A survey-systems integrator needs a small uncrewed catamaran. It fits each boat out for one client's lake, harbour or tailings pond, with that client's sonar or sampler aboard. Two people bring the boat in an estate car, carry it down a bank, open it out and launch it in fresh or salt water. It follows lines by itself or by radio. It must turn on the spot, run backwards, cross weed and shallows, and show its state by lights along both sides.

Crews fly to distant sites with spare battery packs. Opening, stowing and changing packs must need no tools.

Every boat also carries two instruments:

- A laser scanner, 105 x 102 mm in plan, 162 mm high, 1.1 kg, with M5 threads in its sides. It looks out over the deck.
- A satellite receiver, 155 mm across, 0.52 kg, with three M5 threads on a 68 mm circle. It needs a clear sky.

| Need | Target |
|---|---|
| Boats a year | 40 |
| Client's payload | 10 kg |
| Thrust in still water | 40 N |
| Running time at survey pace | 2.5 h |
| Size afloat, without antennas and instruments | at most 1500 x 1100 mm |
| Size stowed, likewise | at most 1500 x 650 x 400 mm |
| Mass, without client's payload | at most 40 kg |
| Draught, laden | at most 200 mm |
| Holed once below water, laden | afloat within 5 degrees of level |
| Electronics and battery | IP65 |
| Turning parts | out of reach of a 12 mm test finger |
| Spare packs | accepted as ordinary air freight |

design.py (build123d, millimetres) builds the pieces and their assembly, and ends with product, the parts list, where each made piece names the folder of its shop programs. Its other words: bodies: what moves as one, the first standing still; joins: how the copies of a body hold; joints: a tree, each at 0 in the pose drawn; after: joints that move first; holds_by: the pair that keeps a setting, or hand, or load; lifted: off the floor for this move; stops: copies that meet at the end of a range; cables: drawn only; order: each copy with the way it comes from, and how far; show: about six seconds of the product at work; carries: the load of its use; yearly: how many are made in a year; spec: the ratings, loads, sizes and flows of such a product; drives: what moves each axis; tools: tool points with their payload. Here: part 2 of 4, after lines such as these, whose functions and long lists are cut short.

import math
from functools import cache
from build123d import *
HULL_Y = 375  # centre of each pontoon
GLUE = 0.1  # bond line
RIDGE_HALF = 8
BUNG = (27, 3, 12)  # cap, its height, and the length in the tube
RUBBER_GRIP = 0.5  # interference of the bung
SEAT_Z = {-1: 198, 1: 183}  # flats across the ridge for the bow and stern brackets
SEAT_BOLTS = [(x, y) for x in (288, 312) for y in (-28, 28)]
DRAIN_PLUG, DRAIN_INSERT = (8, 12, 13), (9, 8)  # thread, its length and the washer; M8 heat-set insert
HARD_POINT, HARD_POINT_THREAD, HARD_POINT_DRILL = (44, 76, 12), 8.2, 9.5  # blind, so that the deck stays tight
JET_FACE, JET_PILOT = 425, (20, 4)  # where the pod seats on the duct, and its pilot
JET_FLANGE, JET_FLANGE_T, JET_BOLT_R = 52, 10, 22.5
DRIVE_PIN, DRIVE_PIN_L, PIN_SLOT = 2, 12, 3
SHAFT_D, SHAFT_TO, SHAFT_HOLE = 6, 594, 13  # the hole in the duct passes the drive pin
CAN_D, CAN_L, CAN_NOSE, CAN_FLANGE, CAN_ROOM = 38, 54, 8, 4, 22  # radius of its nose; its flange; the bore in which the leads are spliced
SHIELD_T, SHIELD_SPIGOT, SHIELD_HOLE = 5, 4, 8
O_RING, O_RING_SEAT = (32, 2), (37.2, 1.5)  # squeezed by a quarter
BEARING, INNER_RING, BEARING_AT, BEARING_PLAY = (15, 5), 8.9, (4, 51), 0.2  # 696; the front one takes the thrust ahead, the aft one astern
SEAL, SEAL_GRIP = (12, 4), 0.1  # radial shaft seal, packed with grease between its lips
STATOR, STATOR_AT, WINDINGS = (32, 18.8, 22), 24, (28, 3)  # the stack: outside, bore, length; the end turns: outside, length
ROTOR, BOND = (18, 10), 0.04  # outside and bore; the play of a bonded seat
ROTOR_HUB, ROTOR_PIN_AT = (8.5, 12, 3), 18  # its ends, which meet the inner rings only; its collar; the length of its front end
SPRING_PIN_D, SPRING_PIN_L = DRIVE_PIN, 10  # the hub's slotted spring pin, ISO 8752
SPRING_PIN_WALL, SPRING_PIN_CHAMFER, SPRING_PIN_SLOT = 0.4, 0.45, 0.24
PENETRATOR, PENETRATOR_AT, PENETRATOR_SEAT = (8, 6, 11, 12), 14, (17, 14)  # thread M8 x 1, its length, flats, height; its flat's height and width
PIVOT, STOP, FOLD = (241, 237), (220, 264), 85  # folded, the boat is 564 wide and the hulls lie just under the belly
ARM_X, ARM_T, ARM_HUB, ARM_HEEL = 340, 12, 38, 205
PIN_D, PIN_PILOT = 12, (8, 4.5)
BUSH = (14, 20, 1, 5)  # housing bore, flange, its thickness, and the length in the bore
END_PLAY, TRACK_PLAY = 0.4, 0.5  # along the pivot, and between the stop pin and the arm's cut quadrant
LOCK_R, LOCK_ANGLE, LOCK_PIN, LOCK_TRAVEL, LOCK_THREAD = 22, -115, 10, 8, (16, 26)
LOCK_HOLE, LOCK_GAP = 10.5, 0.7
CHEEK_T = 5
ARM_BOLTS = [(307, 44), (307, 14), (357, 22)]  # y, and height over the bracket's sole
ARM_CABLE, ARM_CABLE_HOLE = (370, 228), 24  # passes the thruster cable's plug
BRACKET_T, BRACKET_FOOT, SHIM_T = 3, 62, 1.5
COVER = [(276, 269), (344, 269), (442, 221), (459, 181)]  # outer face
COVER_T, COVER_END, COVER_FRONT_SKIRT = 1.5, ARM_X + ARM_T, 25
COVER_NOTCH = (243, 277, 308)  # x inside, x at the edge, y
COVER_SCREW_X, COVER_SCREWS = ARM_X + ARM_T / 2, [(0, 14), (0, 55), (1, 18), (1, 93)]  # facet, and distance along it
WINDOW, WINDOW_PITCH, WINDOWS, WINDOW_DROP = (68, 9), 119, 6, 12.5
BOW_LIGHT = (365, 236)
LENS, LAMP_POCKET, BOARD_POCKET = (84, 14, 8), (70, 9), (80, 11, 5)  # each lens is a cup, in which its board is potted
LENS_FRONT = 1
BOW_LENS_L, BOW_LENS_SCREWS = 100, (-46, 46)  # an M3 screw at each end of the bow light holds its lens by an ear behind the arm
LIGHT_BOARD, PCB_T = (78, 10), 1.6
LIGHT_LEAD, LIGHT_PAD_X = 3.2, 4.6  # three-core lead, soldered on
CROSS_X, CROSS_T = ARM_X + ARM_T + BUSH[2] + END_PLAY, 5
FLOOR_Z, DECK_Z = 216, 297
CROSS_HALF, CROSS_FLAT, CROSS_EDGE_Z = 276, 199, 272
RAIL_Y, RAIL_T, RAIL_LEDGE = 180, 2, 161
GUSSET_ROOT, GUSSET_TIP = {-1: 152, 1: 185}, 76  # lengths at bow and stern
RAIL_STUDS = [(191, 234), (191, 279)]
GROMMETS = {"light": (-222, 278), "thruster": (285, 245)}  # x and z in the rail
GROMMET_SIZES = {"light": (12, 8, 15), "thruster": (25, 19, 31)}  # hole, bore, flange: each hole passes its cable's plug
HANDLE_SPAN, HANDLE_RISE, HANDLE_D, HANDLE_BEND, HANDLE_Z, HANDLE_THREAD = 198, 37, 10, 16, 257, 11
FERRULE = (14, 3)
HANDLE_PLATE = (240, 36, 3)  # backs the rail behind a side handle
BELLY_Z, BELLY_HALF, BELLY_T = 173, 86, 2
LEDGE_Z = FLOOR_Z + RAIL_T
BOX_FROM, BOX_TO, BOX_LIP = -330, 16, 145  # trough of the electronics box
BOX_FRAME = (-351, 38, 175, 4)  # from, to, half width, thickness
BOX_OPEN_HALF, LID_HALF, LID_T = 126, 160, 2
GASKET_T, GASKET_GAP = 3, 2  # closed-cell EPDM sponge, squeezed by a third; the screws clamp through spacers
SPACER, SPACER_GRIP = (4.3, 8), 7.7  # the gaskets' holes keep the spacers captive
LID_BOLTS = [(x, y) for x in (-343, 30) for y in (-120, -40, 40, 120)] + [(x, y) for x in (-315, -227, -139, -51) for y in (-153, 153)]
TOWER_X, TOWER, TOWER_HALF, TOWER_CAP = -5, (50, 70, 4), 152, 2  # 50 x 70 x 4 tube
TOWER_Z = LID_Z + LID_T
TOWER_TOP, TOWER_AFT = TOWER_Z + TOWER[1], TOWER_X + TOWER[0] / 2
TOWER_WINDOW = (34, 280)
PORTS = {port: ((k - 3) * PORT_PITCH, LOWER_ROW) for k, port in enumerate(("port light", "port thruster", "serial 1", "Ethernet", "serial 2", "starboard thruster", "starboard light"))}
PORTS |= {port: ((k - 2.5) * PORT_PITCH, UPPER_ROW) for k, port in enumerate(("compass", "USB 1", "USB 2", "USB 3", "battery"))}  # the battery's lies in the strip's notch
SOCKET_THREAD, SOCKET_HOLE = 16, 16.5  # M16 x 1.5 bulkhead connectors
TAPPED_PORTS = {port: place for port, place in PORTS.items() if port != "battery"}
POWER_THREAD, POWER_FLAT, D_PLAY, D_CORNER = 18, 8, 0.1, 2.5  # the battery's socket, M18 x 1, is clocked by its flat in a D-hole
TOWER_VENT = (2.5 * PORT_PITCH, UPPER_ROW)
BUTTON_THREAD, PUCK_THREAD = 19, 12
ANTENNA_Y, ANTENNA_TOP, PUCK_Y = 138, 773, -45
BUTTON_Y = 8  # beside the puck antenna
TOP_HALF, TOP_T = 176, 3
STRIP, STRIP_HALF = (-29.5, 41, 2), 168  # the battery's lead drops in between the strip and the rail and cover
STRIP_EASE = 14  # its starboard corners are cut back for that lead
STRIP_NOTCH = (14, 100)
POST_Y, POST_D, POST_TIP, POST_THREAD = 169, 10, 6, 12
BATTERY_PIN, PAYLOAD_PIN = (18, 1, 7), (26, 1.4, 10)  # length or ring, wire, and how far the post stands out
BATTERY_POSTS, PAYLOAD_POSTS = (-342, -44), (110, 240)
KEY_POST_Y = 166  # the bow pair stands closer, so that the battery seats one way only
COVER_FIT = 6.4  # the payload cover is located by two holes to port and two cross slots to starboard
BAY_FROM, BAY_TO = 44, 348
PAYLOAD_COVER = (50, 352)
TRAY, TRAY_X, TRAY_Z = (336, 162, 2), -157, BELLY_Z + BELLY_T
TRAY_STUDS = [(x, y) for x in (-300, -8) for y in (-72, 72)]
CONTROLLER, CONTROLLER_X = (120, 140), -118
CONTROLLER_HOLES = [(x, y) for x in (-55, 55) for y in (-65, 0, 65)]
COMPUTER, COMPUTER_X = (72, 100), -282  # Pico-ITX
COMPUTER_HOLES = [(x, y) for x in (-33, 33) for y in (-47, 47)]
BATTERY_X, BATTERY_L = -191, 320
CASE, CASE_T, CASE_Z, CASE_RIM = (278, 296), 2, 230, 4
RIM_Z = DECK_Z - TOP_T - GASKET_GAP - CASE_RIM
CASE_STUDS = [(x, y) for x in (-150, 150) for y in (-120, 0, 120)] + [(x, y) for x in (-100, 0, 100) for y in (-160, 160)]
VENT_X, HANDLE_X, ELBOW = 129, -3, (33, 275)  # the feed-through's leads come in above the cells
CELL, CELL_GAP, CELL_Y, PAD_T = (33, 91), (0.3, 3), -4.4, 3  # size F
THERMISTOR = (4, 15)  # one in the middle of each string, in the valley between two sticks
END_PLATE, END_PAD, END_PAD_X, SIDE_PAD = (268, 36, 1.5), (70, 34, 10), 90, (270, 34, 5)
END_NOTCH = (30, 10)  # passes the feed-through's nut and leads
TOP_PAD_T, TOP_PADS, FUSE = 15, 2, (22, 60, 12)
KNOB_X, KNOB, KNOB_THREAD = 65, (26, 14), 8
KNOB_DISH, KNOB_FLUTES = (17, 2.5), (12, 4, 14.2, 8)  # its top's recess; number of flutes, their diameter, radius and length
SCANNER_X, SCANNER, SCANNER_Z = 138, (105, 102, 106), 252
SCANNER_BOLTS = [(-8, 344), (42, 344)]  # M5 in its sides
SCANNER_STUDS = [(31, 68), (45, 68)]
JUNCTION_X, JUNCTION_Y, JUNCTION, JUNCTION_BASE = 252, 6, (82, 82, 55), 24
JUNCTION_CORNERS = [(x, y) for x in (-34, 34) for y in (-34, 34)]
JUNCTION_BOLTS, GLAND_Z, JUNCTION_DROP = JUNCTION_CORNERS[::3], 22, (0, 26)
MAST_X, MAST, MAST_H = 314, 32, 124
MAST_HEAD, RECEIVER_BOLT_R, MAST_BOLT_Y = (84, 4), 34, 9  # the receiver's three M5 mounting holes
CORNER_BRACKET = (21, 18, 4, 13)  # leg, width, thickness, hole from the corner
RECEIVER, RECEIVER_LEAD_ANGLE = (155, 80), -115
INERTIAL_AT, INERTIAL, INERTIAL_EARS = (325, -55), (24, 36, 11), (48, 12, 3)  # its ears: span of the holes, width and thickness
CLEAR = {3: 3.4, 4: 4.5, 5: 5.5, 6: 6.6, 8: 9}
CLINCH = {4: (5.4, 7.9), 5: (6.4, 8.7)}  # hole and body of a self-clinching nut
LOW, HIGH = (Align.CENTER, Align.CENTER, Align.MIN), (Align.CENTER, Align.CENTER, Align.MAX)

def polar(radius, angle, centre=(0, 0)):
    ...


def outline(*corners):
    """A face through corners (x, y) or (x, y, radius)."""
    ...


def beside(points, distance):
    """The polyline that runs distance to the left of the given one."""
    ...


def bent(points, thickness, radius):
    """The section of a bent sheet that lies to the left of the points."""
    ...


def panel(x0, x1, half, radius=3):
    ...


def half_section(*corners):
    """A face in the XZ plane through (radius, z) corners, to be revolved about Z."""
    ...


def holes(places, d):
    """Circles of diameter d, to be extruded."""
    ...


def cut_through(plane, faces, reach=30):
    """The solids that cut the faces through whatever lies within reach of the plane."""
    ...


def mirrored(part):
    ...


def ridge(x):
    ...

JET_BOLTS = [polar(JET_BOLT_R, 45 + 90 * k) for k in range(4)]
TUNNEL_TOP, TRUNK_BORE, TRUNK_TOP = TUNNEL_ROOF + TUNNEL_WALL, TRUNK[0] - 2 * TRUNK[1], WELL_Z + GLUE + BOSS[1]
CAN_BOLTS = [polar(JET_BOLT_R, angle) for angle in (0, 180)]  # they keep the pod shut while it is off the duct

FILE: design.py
CAN_BORE = [
    (O_RING_SEAT[0] / 2, CAN_L), (O_RING_SEAT[0] / 2, CAN_L - O_RING_SEAT[1]), (STATOR[0] / 2 + 0.3, CAN_L - O_RING_SEAT[1]), (STATOR[0] / 2, CAN_L - O_RING_SEAT[1] - 0.3),
    (STATOR[0] / 2, STATOR_AT), (WINDINGS[0] / 2 + 1, STATOR_AT), (WINDINGS[0] / 2 + 1, STATOR_AT - WINDINGS[1] - 1), (CAN_ROOM / 2, STATOR_AT - WINDINGS[1] - 1),
    (CAN_ROOM / 2, BEARING_AT[0] + BEARING[1] + 0.5), (BEARING[0] / 2 + 0.5, BEARING_AT[0] + BEARING[1] + 0.5), (BEARING[0] / 2, BEARING_AT[0] + BEARING[1]), (BEARING[0] / 2, BEARING_AT[0]), (SEAL[0] / 2, BEARING_AT[0])]
CAN_FLOOR = BEARING_AT[0] - 1


def make_motor_can():
    """Shut at its nose, z = 0. The stator is bonded against a shoulder in it with heat-conducting epoxy. y points up."""
    neck, (seat, wide) = CAN_L - CAN_FLANGE, PENETRATOR_SEAT
    with BuildPart() as can:
        revolve(half_section((0, 0), (CAN_D / 2, 0, CAN_NOSE), (CAN_D / 2, neck), (JET_FLANGE / 2, neck), (JET_FLANGE / 2, CAN_L), *CAN_BORE, (SEAL[0] / 2, CAN_FLOOR), (0, CAN_FLOOR)), axis=Axis.Z)
        add(cut_through(Plane.XY.offset(CAN_L), holes(JET_BOLTS + CAN_BOLTS, CLEAR[3]), CAN_FLANGE), mode=Mode.SUBTRACT)
        with Locations(Plane((0, seat, PENETRATOR_AT), x_dir=(1, 0, 0), z_dir=(0, 1, 0))):
            Box(CAN_D, wide, CAN_D, align=LOW, mode=Mode.SUBTRACT)
            Cylinder(PENETRATOR[0] / 2, seat - 5, align=HIGH, mode=Mode.SUBTRACT)
    return can.part


SHIELD_FRONT, SHIELD_FACE, SHIELD_END = CAN_L - SHIELD_SPIGOT, CAN_L + SHIELD_T, CAN_L + SHIELD_T + JET_PILOT[1]
SEAL_FROM = BEARING_AT[1] + BEARING[1] + BEARING_PLAY + 1
SHIELD_BORE = [
    (BEARING[0] / 2 + 0.5, SHIELD_FRONT), (BEARING[0] / 2, SHIELD_FRONT + 0.5), (BEARING[0] / 2, SEAL_FROM - 1), (SEAL[0] / 2 + 0.3, SEAL_FROM - 1), (SEAL[0] / 2, SEAL_FROM - 0.2),
    (SEAL[0] / 2, SEAL_FROM + SEAL[1]), (SHIELD_HOLE / 2, SEAL_FROM + SEAL[1])]
SHIELD_SPIGOT_R = (STATOR[0] - BOND) / 2


def make_end_shield():
    """It shuts the can and holds the aft bearing and the seal; its pilot centres the pod in the duct. z counts from the can's nose."""
    spigot, pilot = SHIELD_SPIGOT_R, JET_PILOT[0] / 2
    with BuildPart() as shield:
        revolve(half_section(*SHIELD_BORE, (SHIELD_HOLE / 2, SHIELD_END), (pilot - 0.5, SHIELD_END), (pilot, SHIELD_END - 0.5), (pilot, SHIELD_FACE), (JET_FLANGE / 2, SHIELD_FACE),
                             (JET_FLANGE / 2, CAN_L), (spigot, CAN_L), (spigot, SHIELD_FRONT + 1), (spigot - 0.5, SHIELD_FRONT)), axis=Axis.Z)
        add(cut_through(Plane.XY.offset(CAN_L), holes(JET_BOLTS, CLEAR[3]) + holes(CAN_BOLTS, 3), SHIELD_T), mode=Mode.SUBTRACT)
    return shield.part


HUB_FROM, HUB_BORE, HUB_SEAT = BEARING_AT[0] + BEARING[1], SHAFT_D + 0.02, (ROTOR[1] - BOND) / 2
HUB_PROFILE = [
    (ROTOR_HUB[0] / 2, HUB_FROM), (ROTOR_HUB[0] / 2, HUB_FROM + ROTOR_HUB[2]), (ROTOR_HUB[1] / 2, HUB_FROM + ROTOR_HUB[2]), (ROTOR_HUB[1] / 2, STATOR_AT),
    (HUB_SEAT, STATOR_AT), (HUB_SEAT, STATOR_AT + STATOR[2]), (ROTOR_HUB[0] / 2, STATOR_AT + STATOR[2] + 1.5), (ROTOR_HUB[0] / 2, BEARING_AT[1])]


def make_rotor_hub():
    """Pinned to the shaft between the bearings. The magnet ring is bonded against its collar. z counts from the can's nose."""
    with BuildPart() as hub:
        revolve(half_section((HUB_BORE / 2, HUB_FROM), *HUB_PROFILE, (HUB_BORE / 2, BEARING_AT[1])), axis=Axis.Z)
        add(cut_through(Plane.YZ, holes([(0, ROTOR_PIN_AT)], DRIVE_PIN)), mode=Mode.SUBTRACT)
    return hub.part


def make_spring_pin():
    """Drawn closed in its hole, which it grips. It runs down from z = 0, and its slot faces -y."""
    with BuildPart() as pin:
        with Locations((0, 0, -SPRING_PIN_L / 2)):
            Cylinder(SPRING_PIN_D / 2, SPRING_PIN_L)
            chamfer(pin.edges().filter_by(GeomType.CIRCLE), SPRING_PIN_CHAMFER, 0.5 * SPRING_PIN_WALL)
            Cylinder(SPRING_PIN_D / 2 - SPRING_PIN_WALL, SPRING_PIN_L, mode=Mode.SUBTRACT)
        with Locations((0, -SPRING_PIN_D / 2, -SPRING_PIN_L / 2)):
            Box(SPRING_PIN_SLOT, SPRING_PIN_D, SPRING_PIN_L, mode=Mode.SUBTRACT)
    return pin.part


def make_motor_stator():
    """The stack from z = 0, and its potted end turns."""
    (outside, bore, length), (turns, high) = STATOR, WINDINGS
    rim, inner = (outside - BOND) / 2, bore / 2 + 0.5
    with BuildPart() as stator:
        revolve(half_section((bore / 2, 0), (inner, 0), (inner, -high, 1.5), (turns / 2, -high, 1.5), (turns / 2, 0), (rim, 0),
                             (rim, length), (turns / 2, length), (turns / 2, length + high, 1.5), (inner, length + high, 1.5), (inner, length), (bore / 2, length)), axis=Axis.Z)
    return stator.part


def make_outer_ring():
    """With its balls and seals."""
    with BuildPart() as ring:
        Cylinder(BEARING[0] / 2, BEARING[1], align=LOW)
        chamfer(ring.edges().filter_by(GeomType.CIRCLE), 0.3)
        Cylinder(INNER_RING / 2 + 0.1, BEARING[1], align=LOW, mode=Mode.SUBTRACT)
    return ring.part


def make_shaft_seal():
    """Its back is at z = 0, and its open side faces the water."""
    r, (outside, wide) = SHAFT_D / 2 - SEAL_GRIP, SEAL
    with BuildPart() as seal:
        revolve(half_section((r + 0.8, 0), (outside / 2, 0), (outside / 2, wide), (outside / 2 - 0.8, wide), (outside / 2 - 0.8, 1.2), (r + 1.4, 1.2), (r + 1.4, wide - 0.3),
                             (r + 0.7, wide - 0.3), (r, wide - 1), (r + 0.7, 1.5), (r + 0.6, 1), (r, 0.4)), axis=Axis.Z)
    return seal.part


def make_o_ring():
    with BuildPart() as ring:
        Torus((O_RING[0] + O_RING[1]) / 2, O_RING[1] / 2)
    return ring.part


def make_penetrator():
    """The lead is potted in it, and an O-ring under its hexagon seals on the can's flat, z = 0."""
    d, length, flats, high = PENETRATOR
    with BuildPart() as bolt:
        extrude(hexagon(flats, 0), amount=high / 2)
        revolve(half_section((0, -length), (d / 2 - 0.5, -length), (d / 2, 0.5 - length), (d / 2, 0), (flats / 2 - 0.5, 0), (flats / 2 - 0.5, high, 1), (0, high)), axis=Axis.Z)
        with Locations((0, 0, high)):
            Cylinder(3, high / 2, align=HIGH, mode=Mode.SUBTRACT)
    return bolt.part


def make_bung():
    """Slit to one side, so that it goes over the lead and lets the tunnel's air out; z = 0 is the tube's end."""
    (cap, high, long), stem_r = BUNG, (TRUNK_BORE + RUBBER_GRIP) / 2
    with BuildPart() as bung:
        revolve(half_section((3, -long), (TRUNK_BORE / 2 - 1, -long), (stem_r, 2 - long), (stem_r, 0), (cap / 2, 0), (cap / 2, high, 1.5), (3, high)), axis=Axis.Z)
        Box(cap, 0.8, 4 * long, align=(Align.MAX, Align.CENTER, Align.CENTER), mode=Mode.SUBTRACT)
    return bung.part


def make_drain_plug():
    """A flanged plug on its rubber washer; z = 0 is the skin."""
    d, length, washer = DRAIN_PLUG
    with BuildPart() as plug:
        revolve(half_section(*shank(d, length), (d / 2, 0), (washer / 2, 0), (washer / 2, 4, 1), (0, 4)), axis=Axis.Z)
        extrude(hexagon(4, 4), amount=-3.5, mode=Mode.SUBTRACT)
    return plug.part


# ================================================================ folding sides

STOP_R = math.dist(PIVOT, STOP)
STOP_ANGLE = math.degrees(math.atan2(STOP[1] - PIVOT[1], STOP[0] - PIVOT[0]))
LOCK = polar(LOCK_R, LOCK_ANGLE, PIVOT)
LOCK_HOLES = [LOCK, polar(LOCK_R, LOCK_ANGLE + FOLD, PIVOT)]
BOW_LIGHT_ANGLE = math.degrees(math.atan2(COVER[2][1] - COVER[1][1], COVER[2][0] - COVER[1][0]))


def cover_facet(k, along=0, x=0, side=1):
    """The plane of the cover's outer face k, facing out, with its origin so far along the facet."""
    (y0, z0), (y1, z1) = COVER[k : k + 2]
    way = Vector(0, side * (y1 - y0), z1 - z0).normalized()
    return Plane(Vector(x, side * y0, z0) + way * along, x_dir=(1, 0, 0), z_dir=Vector(side, 0, 0).cross(way))


def arm_bolts(end):
    return [(y, SEAT_Z[end] + SHIM_T + h) for y, h in ARM_BOLTS]


def arm_cover_holes():
    """Mouth and direction of the tapped holes in an arm's edge; the arm lies flat, with the boat's y and z as x and y."""
    planes = [cover_facet(k, along).offset(-COVER_T) for k, along in COVER_SCREWS]
    return [(Vector(p.origin.Y, p.origin.Z), -Vector(p.z_dir.Y, p.z_dir.Z)) for p in planes]


def arm_blank(end):
    """Top edge under the cover, bottom edge over the deck, and a quadrant whose two ends meet the stop pin."""
    top = beside(COVER, -COVER_T)
    crown = ridge(-ARM_X - ARM_T if end < 0 else ARM_X) + 1.5
    fall = {-1: 0.17, 1: 0.2}[end]
    roof = lambda y: (y, crown - fall * (abs(y - HULL_Y) - RIDGE_HALF))
    skirt = Vector(*top[3]) - Vector(*top[2])
    toe = Vector(*top[2]) + skirt * ((top[2][1] - roof(452)[1]) / -skirt.Y)
    short = math.degrees(TRACK_PLAY / STOP_R)  # the track is wider than the pin, but no longer than its travel
    with BuildSketch() as blank:
        with Locations(PIVOT):
            Circle(ARM_HUB)
        split(bisect_by=Plane.XZ.offset(-ARM_HEEL), keep=Keep.BOTTOM)
        add(outline((PIVOT[0], top[0][1]), (*top[1], 4), (*top[2], 4), (toe.X, toe.Y, 2), (*roof(HULL_Y + RIDGE_HALF), 6), (*roof(HULL_Y - RIDGE_HALF), 6), (*roof(292), 6), (PIVOT[0] + 12, ARM_HEEL), (PIVOT[0], ARM_HEEL)))
        with BuildLine(mode=Mode.PRIVATE) as track:
            CenterArc(PIVOT, STOP_R, STOP_ANGLE + short, FOLD - 2 * short)
        SlotArc(track.edge(), PIN_D + 2 * TRACK_PLAY, mode=Mode.SUBTRACT)
        fillet([v for v in blank.vertices() if v.X < PIVOT[0] and v.Y > ARM_HEEL + 1 and abs(math.dist((v.X, v.Y), PIVOT) - ARM_HUB) < 0.01], 1)
        if end < 0:
            with Locations(BOW_LIGHT):
                SlotOverall(*WINDOW, rotation=BOW_LIGHT_ANGLE, mode=Mode.SUBTRACT)
    return blank.sketch


def make_arm(end):
    with BuildPart() as arm:
        extrude(arm_blank(end), amount=ARM_T, dir=(0, 0, 1))
        extra = holes(LOCK_HOLES, LOCK_HOLE) + holes([polar(s, BOW_LIGHT_ANGLE, BOW_LIGHT) for s in BOW_LENS_SCREWS], CLEAR[3]) if end < 0 else holes([ARM_CABLE], ARM_CABLE_HOLE)
        add(cut_through(Plane.XY, holes([PIVOT], BUSH[0]) + holes(arm_bolts(end), CLEAR[5]) + extra), mode=Mode.SUBTRACT)
        for mouth, way in arm_cover_holes():
            with Locations(Plane(mouth + Vector(0, 0, ARM_T / 2), z_dir=-way)):
                Hole(4 / 2, 10)
    return arm.part


def make_bow_arm():
    return make_arm(-1)


def make_stern_arm():
    return make_arm(1)


def make_right_bracket():
    """Joins an arm to the deck. The arm's face is x = 0, the sole z = 0, the pontoon's centre y = 0."""
    inboard, neck, tall = ARM_BOLTS[0][0] - HULL_Y - 10, 17, ARM_BOLTS[0][1] + 9
    length, wide = BRACKET_FOOT, HARD_POINT[1] / 2
    with BuildPart() as bracket:
        extrude(Plane.XZ.offset(-wide) * bent([(0, tall), (0, 0), (length, 0)], BRACKET_T, BRACKET_T), amount=wide - inboard, dir=(0, -1, 0))
        add(cut_through(Plane.YZ, [outline((inboard + 18, tall), (neck, 15), (neck, -1), (wide + 1, -1), (wide + 1, tall + 1), (inboard + 18, tall + 1))], 16), mode=Mode.SUBTRACT)
        add(cut_through(Plane.XY, [outline((16, inboard - 1), (length + 1, inboard - 1), (length + 1, -wide), (44, -wide), (16, inboard))], 4), mode=Mode.SUBTRACT)
        add(cut_through(Plane.YZ, holes([(y - HULL_Y, h) for y, h in ARM_BOLTS], CLINCH[5][0]), 4), mode=Mode.SUBTRACT)
        with BuildSketch():  # slots, to set the arm to its pivot
            with Locations(*[(ARM_X - x, y) for x, y in SEAT_BOLTS]):
                SlotOverall(CLEAR[5] + 3, CLEAR[5])
        extrude(amount=BRACKET_T, mode=Mode.SUBTRACT)
    return bracket.part


def make_left_bracket():
    return mirrored(make_right_bracket())


def make_seat_shim():
    """Keeps a bracket's load over the hard point, and its edges off the deck."""
    with BuildPart() as shim:
        with BuildSketch():
            add(panel(2 * BRACKET_T, BRACKET_FOOT, HARD_POINT[1] / 2))
            add(holes([(ARM_X - x, y) for x, y in SEAT_BOLTS], CLEAR[5]), mode=Mode.SUBTRACT)
        extrude(amount=SHIM_T)
    return shim.part


PIN_JOURNAL = ARM_T + 2 * (BUSH[2] + END_PLAY)
PIN_L = PIN_JOURNAL + 2 * PIN_PILOT[1]
PIN_PROFILE = [(PIN_PILOT[0] / 2 - 0.415, 0), (PIN_PILOT[0] / 2 - 0.015, 0.4), (PIN_PILOT[0] / 2 - 0.015, PIN_PILOT[1]), (PIN_D / 2 - 0.225, PIN_PILOT[1]), (PIN_D / 2 - 0.025, PIN_PILOT[1] + 0.5)]


def make_fold_pin():
    """Pivot and stop alike: a journal between two pilots, tapped M5 right through."""
    with BuildPart() as pin:
        revolve(half_section((5 / 2, 0), *PIN_PROFILE, *[(r, PIN_L - z) for r, z in PIN_PROFILE[::-1]], (5 / 2, PIN_L)), axis=Axis.Z)
    return pin.part


def make_cheek():
    """Carries the inner ends of pivot and stop; the bow cheeks also carry the index pins."""
    (py, pz), (sy, sz), (ly, lz) = PIVOT, STOP, LOCK
    with BuildPart() as cheek:
        with BuildSketch():
            add(outline((sy - 12, sz + 11, 9), (ly - 16, lz - 15, 12), (ly + 15, lz - 15, 12), (py + 14, pz + 4, 10), (sy + 8, sz + 11, 9)))
            add(holes([PIVOT, STOP], PIN_PILOT[0]) + holes([LOCK], LOCK_THREAD[0]), mode=Mode.SUBTRACT)
        extrude(amount=CHEEK_T)
    return cheek.part


WINDOW_XS = [(k - (WINDOWS - 1) / 2) * WINDOW_PITCH for k in range(WINDOWS)]


@cache
def make_starboard_cover():
    inner, edge, y = COVER_NOTCH
    skirt = math.dist(COVER[2], COVER[3])
    with BuildPart() as cover:
        extrude(Plane.YZ * bent(COVER[::-1], COVER_T, COVER_T), amount=COVER_END, both=True)
        add(cut_through(cover_facet(0), [outline((-edge - 1, -1), (edge + 1, -1), (inner, y - COVER[0][0], 4), (-inner, y - COVER[0][0], 4))], 3), mode=Mode.SUBTRACT)
        add(cut_through(cover_facet(2), [outline((-COVER_END, COVER_FRONT_SKIRT), (COVER_END, skirt), (COVER_END, skirt + 1), (-COVER_END, skirt + 1))], 3), mode=Mode.SUBTRACT)
        with BuildSketch(cover_facet(2, WINDOW_DROP)):
            with Locations(*[(x, 0) for x in WINDOW_XS]):
                SlotOverall(*WINDOW)
        extrude(amount=3, both=True, mode=Mode.SUBTRACT)
        for k, along in COVER_SCREWS:
            add(cut_through(cover_facet(k, along), holes([(-COVER_SCREW_X, 0), (COVER_SCREW_X, 0)], CLEAR[4]), 3), mode=Mode.SUBTRACT)
    return cover.part


def make_port_cover():
    return mirrored(make_starboard_cover())


def make_lens(height, length, screws=()):
    """A clear boss that fills its window, on a cup that is bedded behind it. The board lies on a ledge, with its lamps in the deeper pocket."""
    with BuildPart() as lens:
        with BuildSketch():
            RectangleRounded(length, LENS[1], 2)
            if screws:
                add(holes([(s, 0) for s in screws], CLEAR[3]), mode=Mode.SUBTRACT)
        extrude(amount=-LENS[2])
        with BuildSketch():
            SlotOverall(WINDOW[0] - 0.5, WINDOW[1] - 0.5)
        extrude(amount=height)
        for size, depth in ((BOARD_POCKET[:2], BOARD_POCKET[2]), (LAMP_POCKET, LENS[2] - LENS_FRONT)):
            with BuildSketch(Plane.XY.offset(-LENS[2])):
                RectangleRounded(*size, 3.5)
            extrude(amount=depth, mode=Mode.SUBTRACT)
    return lens.part


def make_side_lens():
    return make_lens(COVER_T + 0.5, LENS[0])


def make_bow_lens():
    return make_lens(ARM_T, BOW_LENS_L, BOW_LENS_SCREWS)


def make_light_board():
    with BuildPart() as board:
        with BuildSketch():
            RectangleRounded(*LIGHT_BOARD, 3)
        extrude(amount=PCB_T)
    return board.part


LIGHT_BACK = LENS[2] - BOARD_POCKET[2] + GLUE + PCB_T


def make_potting(leads):
    """Resin, poured round the leads up to the cup's brim; z = 0 is the board's back."""
    with BuildPart() as potting:
        with BuildSketch():
            RectangleRounded(*BOARD_POCKET[:2], 3.5)
            add(holes([(end * LIGHT_PAD_X, 0) for end in leads], LIGHT_LEAD), mode=Mode.SUBTRACT)
        extrude(amount=LIGHT_BACK - LENS[2])
    return potting.part


# ================================================================ chassis

HANDLE_FEET = (-HANDLE_SPAN / 2, HANDLE_SPAN / 2)
BATTERY_POST_PLACES = [(x, side * y) for x, y in zip(BATTERY_POSTS, (KEY_POST_Y, POST_Y)) for side in (-1, 1)]
PAYLOAD_POST_PLACES = [(x, side * POST_Y) for x in PAYLOAD_POSTS for side in (-1, 1)]


def make_cross_plate():
    both = lambda places: [(side * y, z) for side in (-1, 1) for y, z in places]
    half = [(CROSS_HALF, FLOOR_Z, 6), (CROSS_HALF, CROSS_EDGE_Z, 3), (CROSS_FLAT, DECK_Z, 4)]
    with BuildPart() as plate:
        with BuildSketch():
            add(outline(*half, *[(-y, z, r) for y, z, r in half[::-1]]))
            add(holes(both([PIVOT, STOP]), PIN_PILOT[0]) + holes(both(RAIL_STUDS), 4) + holes([(y, HANDLE_Z) for y in HANDLE_FEET], CLEAR[5]), mode=Mode.SUBTRACT)
        extrude(amount=CROSS_T)
    return plate.part

@cache
def make_starboard_rail():
    """A Z section: the ledge inward, the top outward and sloping down in two gussets; a tab at each end."""
    section = [(CROSS_HALF, CROSS_EDGE_Z), (CROSS_FLAT, DECK_Z), (RAIL_Y - RAIL_T, DECK_Z), (RAIL_Y - RAIL_T, LEDGE_Z), (RAIL_LEDGE, LEDGE_Z)]
    slope = Vector(0, CROSS_HALF - CROSS_FLAT, CROSS_EDGE_Z - DECK_Z)
    gusset = Plane((0, CROSS_FLAT, DECK_Z), x_dir=(1, 0, 0), z_dir=Vector(1, 0, 0).cross(slope))
    web_end, tab = CROSS_X - 7, (FLOOR_Z + 8, DECK_Z - 8)
    fore, aft = GUSSET_ROOT[-1] - CROSS_X, CROSS_X - GUSSET_ROOT[1]
    with BuildPart() as rail:
        extrude(Plane.YZ * bent(section, RAIL_T, RAIL_T), amount=CROSS_X, both=True)
        add(cut_through(gusset, [outline((fore, 2), (aft, 2), (CROSS_X - GUSSET_TIP, slope.length), (CROSS_X - GUSSET_TIP, slope.length + 1), (GUSSET_TIP - CROSS_X, slope.length + 1), (GUSSET_TIP - CROSS_X, slope.length))], 3), mode=Mode.SUBTRACT)
        add(cut_through(Plane.XY.offset(DECK_Z), [outline((fore, CROSS_FLAT - 2), (aft, CROSS_FLAT - 2), (aft, CROSS_FLAT + 4), (fore, CROSS_FLAT + 4))], 5), mode=Mode.SUBTRACT)
        for end in (-1, 1):
            with Locations((end * CROSS_X, RAIL_Y - RAIL_T / 2, (FLOOR_Z + DECK_Z) / 2)):
                Box(2 * (CROSS_X - web_end), 4 * RAIL_T, 100, mode=Mode.SUBTRACT)
            points = [(end * web_end, RAIL_Y - RAIL_T), (end * CROSS_X, RAIL_Y - RAIL_T), (end * CROSS_X, CROSS_FLAT)]
            extrude(Plane.XY.offset(tab[0]) * bent(points[::end], RAIL_T, RAIL_T), amount=tab[1] - tab[0], dir=(0, 0, 1))
            add(cut_through(Plane.YZ.offset(end * CROSS_X), holes(RAIL_STUDS, CLEAR[4]), 3), mode=Mode.SUBTRACT)
        add(cut_through(Plane.XZ.offset(-RAIL_Y), holes([(x, HANDLE_Z) for x in HANDLE_FEET], CLEAR[5]) + [hole for lead, p in GROMMETS.items() for hole in holes([p], GROMMET_SIZES[lead][0])], 3), mode=Mode.SUBTRACT)
        add(cut_through(Plane.XY.offset(FLOOR_Z), holes([p for p in BATTERY_POST_PLACES + PAYLOAD_POST_PLACES if p[1] > 0], CLEAR[5]), 3), mode=Mode.SUBTRACT)
    return rail.part


def make_port_rail():
    return mirrored(make_starboard_rail())


HANDLE_LEG = HANDLE_RISE - FERRULE[1]


def make_handle():
    with BuildPart() as handle:
        with BuildLine(Plane.XZ) as path:
            FilletPolyline((HANDLE_FEET[0], 0), (HANDLE_FEET[0], HANDLE_LEG), (HANDLE_FEET[1], HANDLE_LEG), (HANDLE_FEET[1], 0), radius=HANDLE_BEND)
        with BuildSketch():
            with Locations((HANDLE_FEET[0], 0)):
                Circle(HANDLE_D / 2)
        sweep(path=path.line)
        add(cut_through(Plane.XY, holes([(x, 0) for x in HANDLE_FEET], 5), HANDLE_THREAD), mode=Mode.SUBTRACT)
    return handle.part


def make_handle_plate():
    with BuildPart() as plate:
        with BuildSketch():
            RectangleRounded(*HANDLE_PLATE[:2], 6)
            add(holes([(x, 0) for x in HANDLE_FEET], CLEAR[5]), mode=Mode.SUBTRACT)
        extrude(amount=HANDLE_PLATE[2])
    return plate.part


FERRULE_PROFILE = [(FERRULE[0] / 2, 0), (FERRULE[0] / 2, 1.5), (HANDLE_D / 2 + 0.5, FERRULE[1])]


def make_ferrule():
    with BuildPart() as ferrule:
        revolve(half_section((CLEAR[5] / 2, 0), *FERRULE_PROFILE, (CLEAR[5] / 2, FERRULE[1])), axis=Axis.Z)
    return ferrule.part


def belly(top, half):
    """The trough's section: a flat floor, sides at 45 degrees, and flanges whose undersides lie at top."""
    side = [(BELLY_HALF, BELLY_Z), (BELLY_HALF + top - BELLY_Z, top), (half, top)]
    return Plane.YZ * bent([(-y, z) for y, z in side[::-1]] + side, BELLY_T, BELLY_T)


def make_box_trough():
    with BuildPart() as trough:
        extrude(Pos(BOX_FROM, 0, 0) * belly(LEDGE_Z - BELLY_T, BOX_LIP), amount=BOX_TO - BOX_FROM, dir=(1, 0, 0))
        add(cut_through(Plane.XY.offset(BELLY_Z), holes(TRAY_STUDS, 4), 3), mode=Mode.SUBTRACT)
    return trough.part


def make_end_wall():
    """Closes each end of the box and of the payload bay."""
    low = LEDGE_Z - BELLY_T - 1
    half = [(BELLY_HALF + 1, BELLY_Z - 0.5, 3), (BELLY_HALF + 1.5 + low - BELLY_Z, low, 2), (BOX_LIP, low), (BOX_LIP, LEDGE_Z)]
    with BuildPart() as wall:
        extrude(outline(*half, *[(-c[0], *c[1:]) for c in half[::-1]]), amount=BELLY_T)
    return wall.part


def make_box_frame():
    with BuildPart() as frame:
        with BuildSketch():
            add(panel(*BOX_FRAME[:3]))
            add(panel(BOX_FROM + 2, BOX_TO - 2, BOX_OPEN_HALF, 6), mode=Mode.SUBTRACT)
            add(holes(LID_BOLTS, CLEAR[4]) + holes(BATTERY_POST_PLACES, CLEAR[5]), mode=Mode.SUBTRACT)
        extrude(amount=BOX_FRAME[3])
    return frame.part


def make_box_gasket():
    with BuildPart() as gasket:
        with BuildSketch():
            add(panel(*BOX_FRAME[:2], LID_HALF))
            add(panel(BOX_FROM + 1, BOX_TO - 1, BOX_LIP - 8, 6), mode=Mode.SUBTRACT)
            add(holes(LID_BOLTS, SPACER_GRIP), mode=Mode.SUBTRACT)
        extrude(amount=GASKET_T)
    return gasket.part


def tower_window():
    return panel(TOWER_X - TOWER_WINDOW[0] / 2, TOWER_X + TOWER_WINDOW[0] / 2, TOWER_WINDOW[1] / 2, 8)


def make_box_lid():
    with BuildPart() as lid:
        with BuildSketch():
            add(panel(*BOX_FRAME[:2], LID_HALF))
            add([tower_window(), *holes(LID_BOLTS, CLINCH[4][0])], mode=Mode.SUBTRACT)
        extrude(amount=LID_T)
    return lid.part


ANTENNAS = [(TOWER_X, -ANTENNA_Y), (TOWER_X, ANTENNA_Y)]


def d_section(grow, corner=0):
    """The battery socket's thread, with its flat toward -y."""
    with BuildSketch(mode=Mode.PRIVATE) as section:
        Circle(POWER_THREAD / 2 + grow)
        split(bisect_by=Plane.XZ.offset(POWER_FLAT + grow), keep=Keep.BOTTOM)
        if corner:
            fillet([v for v in section.vertices() if v.Y < -1], corner)
    return section.face()


def make_tower():
    """The raised end of the box: connectors and a breather in its aft wall, antennas and power button on top, open below."""
    length, height, wall = TOWER
    power = Pos(*PORTS["battery"]) * d_section(D_PLAY, D_CORNER)
    with BuildPart() as tower:
        with BuildSketch(Plane.XZ):
            with Locations((TOWER_X, TOWER_Z + height / 2)):
                Rectangle(length, height)
                Rectangle(length - 2 * wall, height - 2 * wall, mode=Mode.SUBTRACT)
        extrude(amount=TOWER_HALF, both=True)
        add(cut_through(Plane.XY.offset(TOWER_Z), [tower_window()], wall + 1), mode=Mode.SUBTRACT)
        add(cut_through(Plane.YZ.offset(TOWER_AFT), [*holes(TAPPED_PORTS.values(), SOCKET_THREAD), *holes([TOWER_VENT], 6), power], wall + 1), mode=Mode.SUBTRACT)
        add(cut_through(Plane.XY.offset(TOWER_TOP), holes(ANTENNAS, SOCKET_THREAD) + holes([(TOWER_X, PUCK_Y)], PUCK_THREAD) + holes([(TOWER_X, BUTTON_Y)], BUTTON_THREAD), wall + 1), mode=Mode.SUBTRACT)
    return tower.part


def make_tower_cap():
    with BuildPart() as cap:
        Box(*TOWER[:2], TOWER_CAP, align=LOW)
    return cap.part


def make_antenna_strip():
    fore, aft, thick = STRIP
    x, y = STRIP_NOTCH
    with BuildPart() as strip:
        with BuildSketch():
            add(outline((fore, -STRIP_HALF, 2), (aft, -STRIP_HALF, 2), (aft, -y, 2), (x, -y, 3), (x, y, 3), (aft, y, 2), (aft, STRIP_HALF, STRIP_EASE), (fore + STRIP_EASE, STRIP_HALF, 4), (fore, STRIP_HALF - STRIP_EASE, 4)))
            add(holes(ANTENNAS, SOCKET_HOLE) + holes([(TOWER_X, PUCK_Y)], PUCK_THREAD + 0.5) + holes([(TOWER_X, BUTTON_Y)], BUTTON_THREAD + 0.5), mode=Mode.SUBTRACT)
        extrude(amount=thick)
    return strip.part


CONTROLLER_POSTS = [(CONTROLLER_X + x, y) for x, y in CONTROLLER_HOLES]
COMPUTER_POSTS = [(COMPUTER_X + x, y) for x, y in COMPUTER_HOLES]


def make_board_tray():
    with BuildPart() as tray:
        with BuildSketch():
            add(panel(TRAY_X - TRAY[0] / 2, TRAY_X + TRAY[0] / 2, TRAY[1] / 2, 5))
            add(holes(TRAY_STUDS, CLEAR[4]) + holes(CONTROLLER_POSTS + COMPUTER_POSTS, 4.2), mode=Mode.SUBTRACT)
        extrude(amount=TRAY[2])
    return tray.part


def make_controller_board():
    with BuildPart() as board:
        with BuildSketch():
            RectangleRounded(*CONTROLLER, 3)
            add(holes(CONTROLLER_HOLES, 3.2), mode=Mode.SUBTRACT)
        extrude(amount=PCB_T)
    return board.part


def make_payload_bay():
    """An open trough. Its floor has a grid of holes for a payload's M5 screws, which also drain it, and a port for a sonar's cable."""
    middle = (BAY_FROM + BAY_TO) / 2
    grid = [(middle + 80 * i, 60 * j) for i in (-1.5, -0.5, 0.5, 1.5) for j in (-1, 1)]
    with BuildPart() as bay:
        extrude(Pos(BAY_FROM, 0, 0) * belly(LEDGE_Z, BOX_FRAME[2]), amount=BAY_TO - BAY_FROM, dir=(1, 0, 0))
        add(cut_through(Plane.XY.offset(BELLY_Z), holes(grid, CLEAR[5]) + holes([(middle, 0)], 40), 3), mode=Mode.SUBTRACT)
        add(cut_through(Plane.XY.offset(LEDGE_Z), holes(PAYLOAD_POST_PLACES, CLEAR[5]), 3), mode=Mode.SUBTRACT)
    return bay.part


BATTERY_POST = (LEDGE_Z + BOX_FRAME[3], RIM_Z, BATTERY_PIN)  # foot, shoulder, pin
PAYLOAD_POST = (LEDGE_Z + BELLY_T, DECK_Z - TOP_T, PAYLOAD_PIN)


def pin_z(pin):
    return DECK_Z + pin[1] / 2 + 0.3


def post_profile(foot, shoulder, pin):
    tip, top = POST_TIP / 2, DECK_Z - foot + pin[2]
    return [(POST_D / 2, 0), (POST_D / 2, shoulder - foot), (tip, shoulder - foot), (tip, top - 2), (tip - 1.2, top)]


def post_hole(foot, shoulder, pin):
    """Height and size of the cross hole."""
    return pin_z(pin) - foot, pin[1] + 0.4


def make_post(*post):
    profile, (z, d) = post_profile(*post), post_hole(*post)
    with BuildPart() as body:
        revolve(half_section((0, 0), *profile, (0, profile[-1][1])), axis=Axis.Z)
        Cylinder(5 / 2, POST_THREAD, align=LOW, mode=Mode.SUBTRACT)
        add(cut_through(Plane.YZ, holes([(0, z)], d)), mode=Mode.SUBTRACT)
    return body.part


def make_battery_retainer():
    return make_post(*BATTERY_POST)


def make_payload_post():
    return make_post(*PAYLOAD_POST)


# ================================================================ battery, about its own middle

CASE_POSTS = [(x - BATTERY_X, y) for x, y in BATTERY_POST_PLACES]
POST_HOLE = POST_TIP + 2


def make_battery_case():
    x, y = CASE[0] / 2, CASE[1] / 2 - CASE_T
    with BuildPart() as case:
        extrude(Plane.XZ * bent([(-x, RIM_Z), (-x, CASE_Z), (x, CASE_Z), (x, RIM_Z)], CASE_T, CASE_T), amount=y, both=True)
    return case.part


def make_battery_side(elbow=False):
    x = CASE[0] / 2
    with BuildPart() as side:
        with BuildSketch():
            add(outline((-x, RIM_Z), (-x, CASE_Z, 2 * CASE_T), (x, CASE_Z, 2 * CASE_T), (x, RIM_Z)))
            if elbow:
                add(holes([ELBOW], SOCKET_HOLE), mode=Mode.SUBTRACT)
        extrude(amount=CASE_T)
    return side.part


def make_battery_lead_side():
    return make_battery_side(True)


def case_opening(grow):
    return panel(CASE_T - CASE[0] / 2 - grow, CASE[0] / 2 - CASE_T + grow, CASE[1] / 2 - CASE_T + grow, 1 + grow)


def make_battery_rim(thickness=CASE_RIM, grow=0, stud_hole=CLEAR[4]):
    with BuildPart() as rim:
        with BuildSketch():
            add(panel(-BATTERY_L / 2, BATTERY_L / 2, TOP_HALF))
            add([case_opening(grow), *holes(CASE_STUDS, stud_hole), *holes(CASE_POSTS, POST_HOLE)], mode=Mode.SUBTRACT)
        extrude(amount=thickness)
    return rim.part


def make_battery_gasket():
    return make_battery_rim(GASKET_T, 1, SPACER_GRIP)


def make_battery_lid():
    with BuildPart() as lid:
        with BuildSketch():
            add(panel(-BATTERY_L / 2, BATTERY_L / 2, TOP_HALF))
            add(holes(CASE_STUDS, 4) + holes(CASE_POSTS, POST_HOLE) + holes([(HANDLE_X + x, 0) for x in HANDLE_FEET], CLEAR[5]) + holes([(VENT_X, 0)], 6), mode=Mode.SUBTRACT)
        extrude(amount=TOP_T)
    return lid.part


STRING_L, STICK_L = 4 * (CELL[0] + CELL_GAP[0]), 3 * CELL[1] + 2 * CELL_GAP[1]
CELL_Z = CASE_Z + CASE_T + PAD_T + CELL[0] / 2
FUSES = [(-60, 85), (60, 85)]
THERMISTOR_Z = CELL_Z + math.sqrt(((CELL[0] + THERMISTOR[0]) / 2) ** 2 - (STRING_L / 8) ** 2)


def make_cell_string():
    """Twelve cells in four welded sticks, with nickel straps across their ends."""
    pitch, stick = CELL[0] + CELL_GAP[0], STICK_L
    with BuildPart() as string:
        with Locations(Plane.XZ):
            with GridLocations(pitch, 0, 4, 1):
                Cylinder(6, stick)
                with Locations(*[(0, 0, k * (CELL[1] + CELL_GAP[1])) for k in (-1, 0, 1)]):
                    Cylinder(CELL[0] / 2, CELL[1])
        with Locations((-pitch, -stick / 2, 0), (pitch, -stick / 2, 0), (0, stick / 2, 0)):
            Box(pitch + 10, 1, 12)
    return string.part


def make_bottom_pad():
    with BuildPart() as pad:
        extrude(panel(-STRING_L + 1, STRING_L - 1, CASE[1] / 2 - CASE_T - 1, 4), amount=PAD_T)
    return pad.part


def make_packing(size):
    with BuildPart() as packing:
        with BuildSketch():
            RectangleRounded(*size[:2], 3)
        extrude(amount=size[2])
    return packing.part


def make_end_plate():
    """Covers the cells' ends and their straps, and keeps them off the case."""
    with BuildPart() as plate:
        add(make_packing(END_PLATE))
        with BuildSketch():
            with Locations((-ELBOW[0], END_PLATE[1] / 2)):
                RectangleRounded(END_NOTCH[0], 2 * END_NOTCH[1], 3)
        extrude(amount=END_PLATE[2], mode=Mode.SUBTRACT)
    return plate.part


def make_end_pad():
    return make_packing(END_PAD)


def make_side_pad():
    return make_packing(SIDE_PAD)


def make_top_pad():
    """Two layers press the cells down; they leave a bay for fuses and leads, and room for the handle's screws and the vent."""
    with BuildPart() as pad:
        with BuildSketch():
            add(panel(-STRING_L + 14, STRING_L - 14, 100, 4).moved(Pos(0, -40)))
            add(holes([(HANDLE_X + x, 0) for x in HANDLE_FEET], 20), mode=Mode.SUBTRACT)
        extrude(amount=TOP_PAD_T)
    return pad.part


# ================================================================ payload cover and sensors

SCANNER_CLEAR = (SCANNER[0] / 2 + 3, SCANNER[1] / 2 + 2 * BRACKET_T + 0.5)
SCANNER_STUD_PLACES = [(SCANNER_X + x, side * y) for side in (-1, 1) for x, y in SCANNER_STUDS]
JUNCTION_BOLT_PLACES = [(JUNCTION_X + x, JUNCTION_Y + y) for x, y in JUNCTION_BOLTS]
JUNCTION_DROP_PLACE = (JUNCTION_X + JUNCTION_DROP[0], JUNCTION_Y + JUNCTION_DROP[1])
MAST_BOLTS = [(0, -MAST_BOLT_Y), (0, MAST_BOLT_Y)]
INERTIAL_HOLES = [(0, side * INERTIAL_EARS[0] / 2) for side in (-1, 1)]
INERTIAL_STUD_PLACES = [(INERTIAL_AT[0] + x, INERTIAL_AT[1] + y) for x, y in INERTIAL_HOLES]
CORNER_BOLT_X = MAST_X + MAST / 2 + CORNER_BRACKET[3]
RECEIVER_BOLTS = [polar(RECEIVER_BOLT_R, 120 * k) for k in range(3)]


def make_payload_cover():
    with BuildPart() as cover:
        with BuildSketch():
            add(panel(*PAYLOAD_COVER, TOP_HALF))
            add(panel(SCANNER_X - SCANNER_CLEAR[0] - 4, SCANNER_X + SCANNER_CLEAR[0], SCANNER_CLEAR[1], 2), mode=Mode.SUBTRACT)
            with Locations(*PAYLOAD_POST_PLACES[1::2]):
                SlotOverall(POST_HOLE, COVER_FIT, rotation=90, mode=Mode.SUBTRACT)
            add(holes(PAYLOAD_POST_PLACES[::2], COVER_FIT) + holes(SCANNER_STUD_PLACES + INERTIAL_STUD_PLACES, 4) + holes(JUNCTION_BOLT_PLACES, CLEAR[4]) + holes([JUNCTION_DROP_PLACE], 26), mode=Mode.SUBTRACT)
            add(holes([(KNOB_X, 0), *[(MAST_X + x, y) for x, y in MAST_BOLTS]], CLEAR[5]) + holes([(CORNER_BOLT_X, 0)], CLINCH[4][0]), mode=Mode.SUBTRACT)
        extrude(amount=TOP_T)
    return cover.part


KNOB_PROFILE = [(KNOB[0] / 2 - 2, 0), (KNOB[0] / 2, 2), (KNOB[0] / 2, KNOB[1] - 1.5), (KNOB[0] / 2 - 1.5, KNOB[1])]


def make_cover_knob():
    with BuildPart() as knob:
        revolve(half_section((0, 0), *KNOB_PROFILE, (0, KNOB[1])), axis=Axis.Z)
        Cylinder(5 / 2, KNOB_THREAD, align=LOW, mode=Mode.SUBTRACT)
        with Locations((0, 0, KNOB[1])):
            Cylinder(KNOB_DISH[0] / 2, KNOB_DISH[1], align=HIGH, mode=Mode.SUBTRACT)
            count, d, radius, length = KNOB_FLUTES
            with PolarLocations(radius, count):
                Cylinder(d / 2, length, align=HIGH, mode=Mode.SUBTRACT)
    return knob.part


@cache
def make_starboard_scanner_bracket():
    """A foot under the cover, a leg through it, and an arm along the scanner's top edge."""
    y, low, top = SCANNER[1] / 2, DECK_Z - TOP_T - BRACKET_T, 368
    aft, leg, fore = SCANNER[0] / 2 + 1, 24, 2 - SCANNER[0] / 2
    with BuildPart() as bracket:
        extrude(Plane.YZ.offset(aft) * bent([(y, top - 44), (y, low), (y + 26, low)], BRACKET_T, BRACKET_T), amount=aft - leg, dir=(-1, 0, 0))
        extrude(Plane.XZ.offset(-y) * outline((aft, top - 46), (aft, top, 6), (fore, top, 6), (fore, top - 38, 6), (leg, top - 38, 5), (leg, top - 46)), amount=BRACKET_T, dir=(0, 1, 0))
        add(cut_through(Plane.XZ.offset(-y), holes(SCANNER_BOLTS, CLEAR[5]), 4) + cut_through(Plane.XY.offset(low), holes(SCANNER_STUDS, CLEAR[4]), 4), mode=Mode.SUBTRACT)
    return bracket.part


def make_port_scanner_bracket():
    return mirrored(make_starboard_scanner_bracket())


def make_mast():
    with BuildPart() as mast:
        with BuildSketch():
            RectangleRounded(MAST, MAST, 2)
        extrude(amount=MAST_H)
        add(cut_through(Plane.XY, holes(MAST_BOLTS, 5), 13) + cut_through(Plane.XY.offset(MAST_H), holes(MAST_BOLTS, 5), 13), mode=Mode.SUBTRACT)
        add(cut_through(Plane.YZ.offset(MAST / 2), holes([(0, CORNER_BRACKET[3])], 4), 10), mode=Mode.SUBTRACT)
    return mast.part


def make_mast_head():
    with BuildPart() as head:
        with BuildSketch():
            Circle(MAST_HEAD[0] / 2)
            add(holes(RECEIVER_BOLTS, CLEAR[5]), mode=Mode.SUBTRACT)
        extrude(amount=MAST_HEAD[1])
        with Locations(*[(*p, MAST_HEAD[1]) for p in MAST_BOLTS]):
            CounterSinkHole(CLEAR[5] / 2, 11.2 / 2, counter_sink_angle=90)
    return head.part


# ================================================================ bought units

SCANNER_PLUGS = [(y, 16) for y in (-22, 22)]


def make_scanner_body():
    """SICK LMS111; z = 0 is its underside."""
    length, width, height = SCANNER
    with BuildPart() as body:
        Box(length, width, height, align=LOW)
        fillet(body.edges().filter_by(Axis.Z), 6)
        chamfer(body.edges().group_by(Axis.Z)[-1], 2.5)
        with BuildSketch(Plane.YZ.offset(length / 2)):  # seam of the rear cover
            with Locations((0, 66)):
                RectangleRounded(width - 16, 62, 4)
                RectangleRounded(width - 19, 59, 2.5, mode=Mode.SUBTRACT)
        extrude(amount=-1, mode=Mode.SUBTRACT)
        with Locations(*[Plane.YZ.offset(length / 2) * Pos(y, z) for y in (-35, 35) for z in (43, 89)]):  # its screws
            Cylinder(3.2, 3, mode=Mode.SUBTRACT)
            Cylinder(2.6, 2, align=HIGH)
        with Locations(*[Plane.YZ.offset(length / 2) * Pos(*p) for p in SCANNER_PLUGS]):  # M12 plugs
            Cylinder(7.5, 14, align=LOW)
            Cylinder(5, 28, align=LOW)
        for side in (-1, 1):
            add(cut_through(Plane.XZ.offset(side * width / 2), holes([(x, z - SCANNER_Z) for x, z in SCANNER_BOLTS], 5), 9), mode=Mode.SUBTRACT)
    return body.part


def make_scanner_head():
    with BuildPart() as head:
        revolve(half_section((0, 0), (47, 0), (47, 3), (44, 8, 6), (33, 11), (33, 13), (45, 41), (47.5, 42), (47.5, 52, 2), (29, 53), (29, 56, 1), (0, 56)), axis=Axis.Z)
    return head.part


RECEIVER_PLUG = (70, 35)  # the flat aft face, and the height of its socket
RECEIVER_RIBS, RECEIVER_TAPER = (12, 18, 24), 8


def make_satellite_receiver():
    """NovAtel SMART6: round in front and flat aft, a tapered base under a low dome with a raised spine."""
    r, h, (aft, socket), seam = RECEIVER[0] / 2, RECEIVER[1], RECEIVER_PLUG, 50
    dome = lambda top: Solid.make_sphere(420, Plane.XZ.shift_origin((0, 0, top - 420)))
    with BuildSketch() as plan:
        with BuildLine():
            bow = CenterArc((0, 0), r, 48, 264)
            Polyline(bow @ 0, (aft + 2, 37.5), (aft + 2, -37.5), bow @ 1)
        make_face()
        fillet(plan.vertices().group_by(Axis.X)[-1], 14)
    with BuildPart() as cap:
        extrude(Pos(0, 0, seam) * plan.sketch, amount=h - seam)
        add(dome(h - 2), mode=Mode.INTERSECT)
        fillet(cap.faces().sort_by(Axis.Z)[-1].edges(), 7)
    with BuildPart() as spine:
        extrude(Pos(0, 0, seam) * outline((-66, -3, 3), (0, -34, 120), (aft - 2, -27, 8), (aft - 2, 27, 8), (0, 34, 120), (-66, 3, 3)), amount=h - seam + 1)
        add(dome(h), mode=Mode.INTERSECT)
    with BuildPart() as ribs:  # three grip ribs on each side of the base
        for z in RECEIVER_RIBS:
            with Locations((0, 0, z)):
                Torus(r - 1.8 - (seam - z) * math.tan(math.radians(RECEIVER_TAPER)), 1.3)
        Box(44, 2 * r, 2 * seam, mode=Mode.INTERSECT)
    with BuildPart() as receiver:
        extrude(Pos(0, 0, seam) * offset(plan.sketch, -1.5, mode=Mode.PRIVATE), amount=-seam, taper=RECEIVER_TAPER)
        fillet(receiver.faces().sort_by(Axis.Z)[0].edges(), 8)
        add([cap.part, spine.part, ribs.part])
        with Locations(Plane.YZ.offset(aft - 6) * Pos(0, socket)):
            Cylinder(13, 9, align=LOW)
            Cylinder(9, 19, align=LOW)
        add(cut_through(Plane.XY, holes(RECEIVER_BOLTS, 5), 10), mode=Mode.SUBTRACT)
    return receiver.part


JUNCTION_HUMP = [(-28, JUNCTION_BASE - 1), (28, JUNCTION_BASE - 1), (28, JUNCTION_BASE), (0, JUNCTION_BASE + 20, 16), (-28, JUNCTION_BASE)]


def make_junction_base():
    length, width, _ = JUNCTION
    with BuildPart() as base:
        with BuildSketch():
            RectangleRounded(length, width, 6)
        extrude(amount=JUNCTION_BASE)
        with BuildSketch(Plane.XY.offset(3)):
            RectangleRounded(length - 6, width - 6, 3)
        extrude(amount=JUNCTION_BASE, mode=Mode.SUBTRACT)
        for side in (-1, 1):
            extrude(Plane.XZ.offset(side * width / 2) * outline(*JUNCTION_HUMP), amount=3, dir=(0, side, 0))
        with Locations(*JUNCTION_CORNERS):
            Cylinder(5.5, JUNCTION_BASE, align=LOW)
        with Locations((0, 0, 3)):  # terminal strip
            Box(36, 14, 26, align=LOW)
        add(cut_through(Plane.XY.offset(JUNCTION_BASE), holes(JUNCTION_CORNERS, 4), 9), mode=Mode.SUBTRACT)
        add(cut_through(Plane.XY, holes(JUNCTION_BOLTS, 4) + holes([JUNCTION_DROP], SOCKET_HOLE), 9) + cut_through(Plane.XZ.offset(width / 2), holes([(0, GLAND_Z)], SOCKET_HOLE), 4), mode=Mode.SUBTRACT)
    return base.part


def make_junction_lid():
    length, width, height = JUNCTION
    with BuildPart() as lid:
        with BuildSketch(Plane.XY.offset(JUNCTION_BASE)):
            RectangleRounded(length, width, 6)
        extrude(amount=height - JUNCTION_BASE)
        fillet(lid.edges().group_by(Axis.Z)[-1], 2.5)
        with BuildSketch(Plane.XY.offset(JUNCTION_BASE)):
            RectangleRounded(length - 6, width - 6, 3)
        extrude(amount=height - JUNCTION_BASE - 3, mode=Mode.SUBTRACT)
        for side in (-1, 1):
            extrude(Plane.XZ.offset(side * width / 2) * outline(*JUNCTION_HUMP), amount=3, dir=(0, side, 0), mode=Mode.SUBTRACT)
        with Locations(*[(*p, JUNCTION_BASE) for p in JUNCTION_CORNERS]):
            Cylinder(5.5, height - JUNCTION_BASE - 2, align=LOW)
        with Locations(*[(*p, height) for p in JUNCTION_CORNERS]):
            CounterBoreHole(CLEAR[4] / 2, 4.2, height - JUNCTION_BASE - 3)
    return lid.part


def hexagon(flats, z):
    return Plane.XY.offset(z) * outline(*[polar(flats / math.sqrt(3), 60 * k) for k in range(6)])


def make_gland():
    with BuildPart() as gland:
        revolve(half_section((3.6, -8), (SOCKET_THREAD / 2, -8), (SOCKET_THREAD / 2, 7), (9.5, 7), (9.5, 21, 5), (3.6, 21)), axis=Axis.Z)
        extrude(hexagon(21, 0), amount=5)
        extrude(hexagon(20, 8), amount=7)
        Cylinder(3.6, 50, mode=Mode.SUBTRACT)
    return gland.part


def make_corner_bracket():
    leg, width, thick, at = CORNER_BRACKET
    with BuildPart() as bracket:
        extrude(Plane.XZ * outline((0, 0), (leg, 0), (leg, thick), (thick, leg), (0, leg)), amount=width / 2, both=True)
        with Locations((thick, 0, thick)):
            Box(leg, width - 5, leg, align=(Align.MIN, Align.CENTER, Align.MIN), mode=Mode.SUBTRACT)
        add(cut_through(Plane.XY, holes([(at, 0)], CLEAR[4]), 5) + cut_through(Plane.YZ, holes([(0, at)], CLEAR[4]), 5), mode=Mode.SUBTRACT)
    return bracket.part


SOCKET_TAIL, SOCKET_FLANGE, SOCKET_NOSE = 12, 4, (18, 10)
PLUG_L = 36
NOSE_TOP = SOCKET_FLANGE + SOCKET_NOSE[1]


def make_socket():
    """A keyed bulkhead socket on its O-ring; z = 0 is the panel."""
    with BuildPart() as socket:
        revolve(half_section((0, -SOCKET_TAIL), (SOCKET_THREAD / 2 - 1, -SOCKET_TAIL), (SOCKET_THREAD / 2, 1 - SOCKET_TAIL), (SOCKET_THREAD / 2, SOCKET_FLANGE), (SOCKET_NOSE[0] / 2, SOCKET_FLANGE),
                             (SOCKET_NOSE[0] / 2, NOSE_TOP), (6, NOSE_TOP), (6, NOSE_TOP - 6), (0, NOSE_TOP - 6)), axis=Axis.Z)
        extrude(hexagon(20, 0), amount=SOCKET_FLANGE)
        with Locations((6, 0, NOSE_TOP)):
            Box(2, 2, 10, mode=Mode.SUBTRACT)
    return socket.part


def coupling_ring(outer, top):
    """The corners of a plug's threaded ring and pin insert, from the axis outward; z = 0 is the socket's end."""
    return [(0, -5), (5.9, -5), (5.9, 0), (SOCKET_NOSE[0] / 2, 0), (SOCKET_NOSE[0] / 2, -9), (outer, -9), (outer, top, 1)]


def make_plug():
    with BuildPart() as plug:
        revolve(half_section(*coupling_ring(11, 6), (8, 6), (8, 20), (5, PLUG_L - 9), (0, PLUG_L - 9)), axis=Axis.Z)
        with PolarLocations(11.8, 10):
            Cylinder(1.5, 20, mode=Mode.SUBTRACT)
    return plug.part


def make_port_cap():
    with BuildPart() as cap:
        revolve(half_section(*coupling_ring(11, 4), (0, 4)), axis=Axis.Z)
        with PolarLocations(11.8, 10):
            Cylinder(1.5, 20, mode=Mode.SUBTRACT)
    return cap.part


POWER_FLANGE, POWER_NUT, POWER_NOSE = (24, 3), (22, 3), 9.5  # flange behind the wall; nut before it; the socket's end
POWER_WELL, POWER_KEY = (13, 6), 2  # the well that takes the plug's insert, and its key
POWER_SLEEVE, POWER_ELBOW = (24, 6, 2), (7, 12, 16)  # across, length on the thread and beyond it; from the socket's end: lead and back, and the elbow's reach


def make_battery_socket():
    """Wet-mate. Its flange and O-ring lie behind the wall, and a nut draws them up; z = 0 is the wall's outer face."""
    wall, (flange, thick), (well, deep) = TOWER[2], POWER_FLANGE, POWER_WELL
    body = d_section(0, D_CORNER)
    with BuildPart() as socket:
        extrude(Pos(0, 0, -wall) * body, amount=wall + POWER_NOSE, dir=(0, 0, 1))
        revolve(half_section((0, -SOCKET_TAIL), (7, -SOCKET_TAIL), (7, -wall - thick), (flange / 2, -wall - thick), (flange / 2, -wall), (0, -wall)), axis=Axis.Z)
        with Locations((0, 0, POWER_NOSE)):
            Cylinder(well / 2, deep, align=HIGH, mode=Mode.SUBTRACT)
        with Locations((0, well / 2, POWER_NOSE)):
            Box(POWER_KEY, POWER_KEY, deep, align=HIGH, mode=Mode.SUBTRACT)
    return socket.part


def make_battery_plug():
    """Keyed, with its lead along x. Its fluted sleeve turns on it and screws onto the socket; z = 0 is the socket's end."""
    (across, on, beyond), (lead, back, reach) = POWER_SLEEVE, POWER_ELBOW
    insert, deep = POWER_WELL[0] / 2 - 0.1, POWER_WELL[1] - 0.5
    with BuildPart() as plug:
        revolve(half_section((0, -deep), (insert, -deep), (insert, 0), (POWER_THREAD / 2, 0), (POWER_THREAD / 2, -on), (across / 2, -on), (across / 2, beyond, 1), (8, beyond), (8, back, 3), (0, back)), axis=Axis.Z)
        with PolarLocations(across / 2 + 0.8, 10):
            Cylinder(1.5, 2 * on, mode=Mode.SUBTRACT)
        with Locations(Plane.YZ * Pos(0, lead)):
            Cylinder(4.5, reach, align=LOW)
        with Locations((0, insert, 0)):
            Box(POWER_KEY - 0.2, POWER_KEY, deep, align=HIGH)
    return plug.part
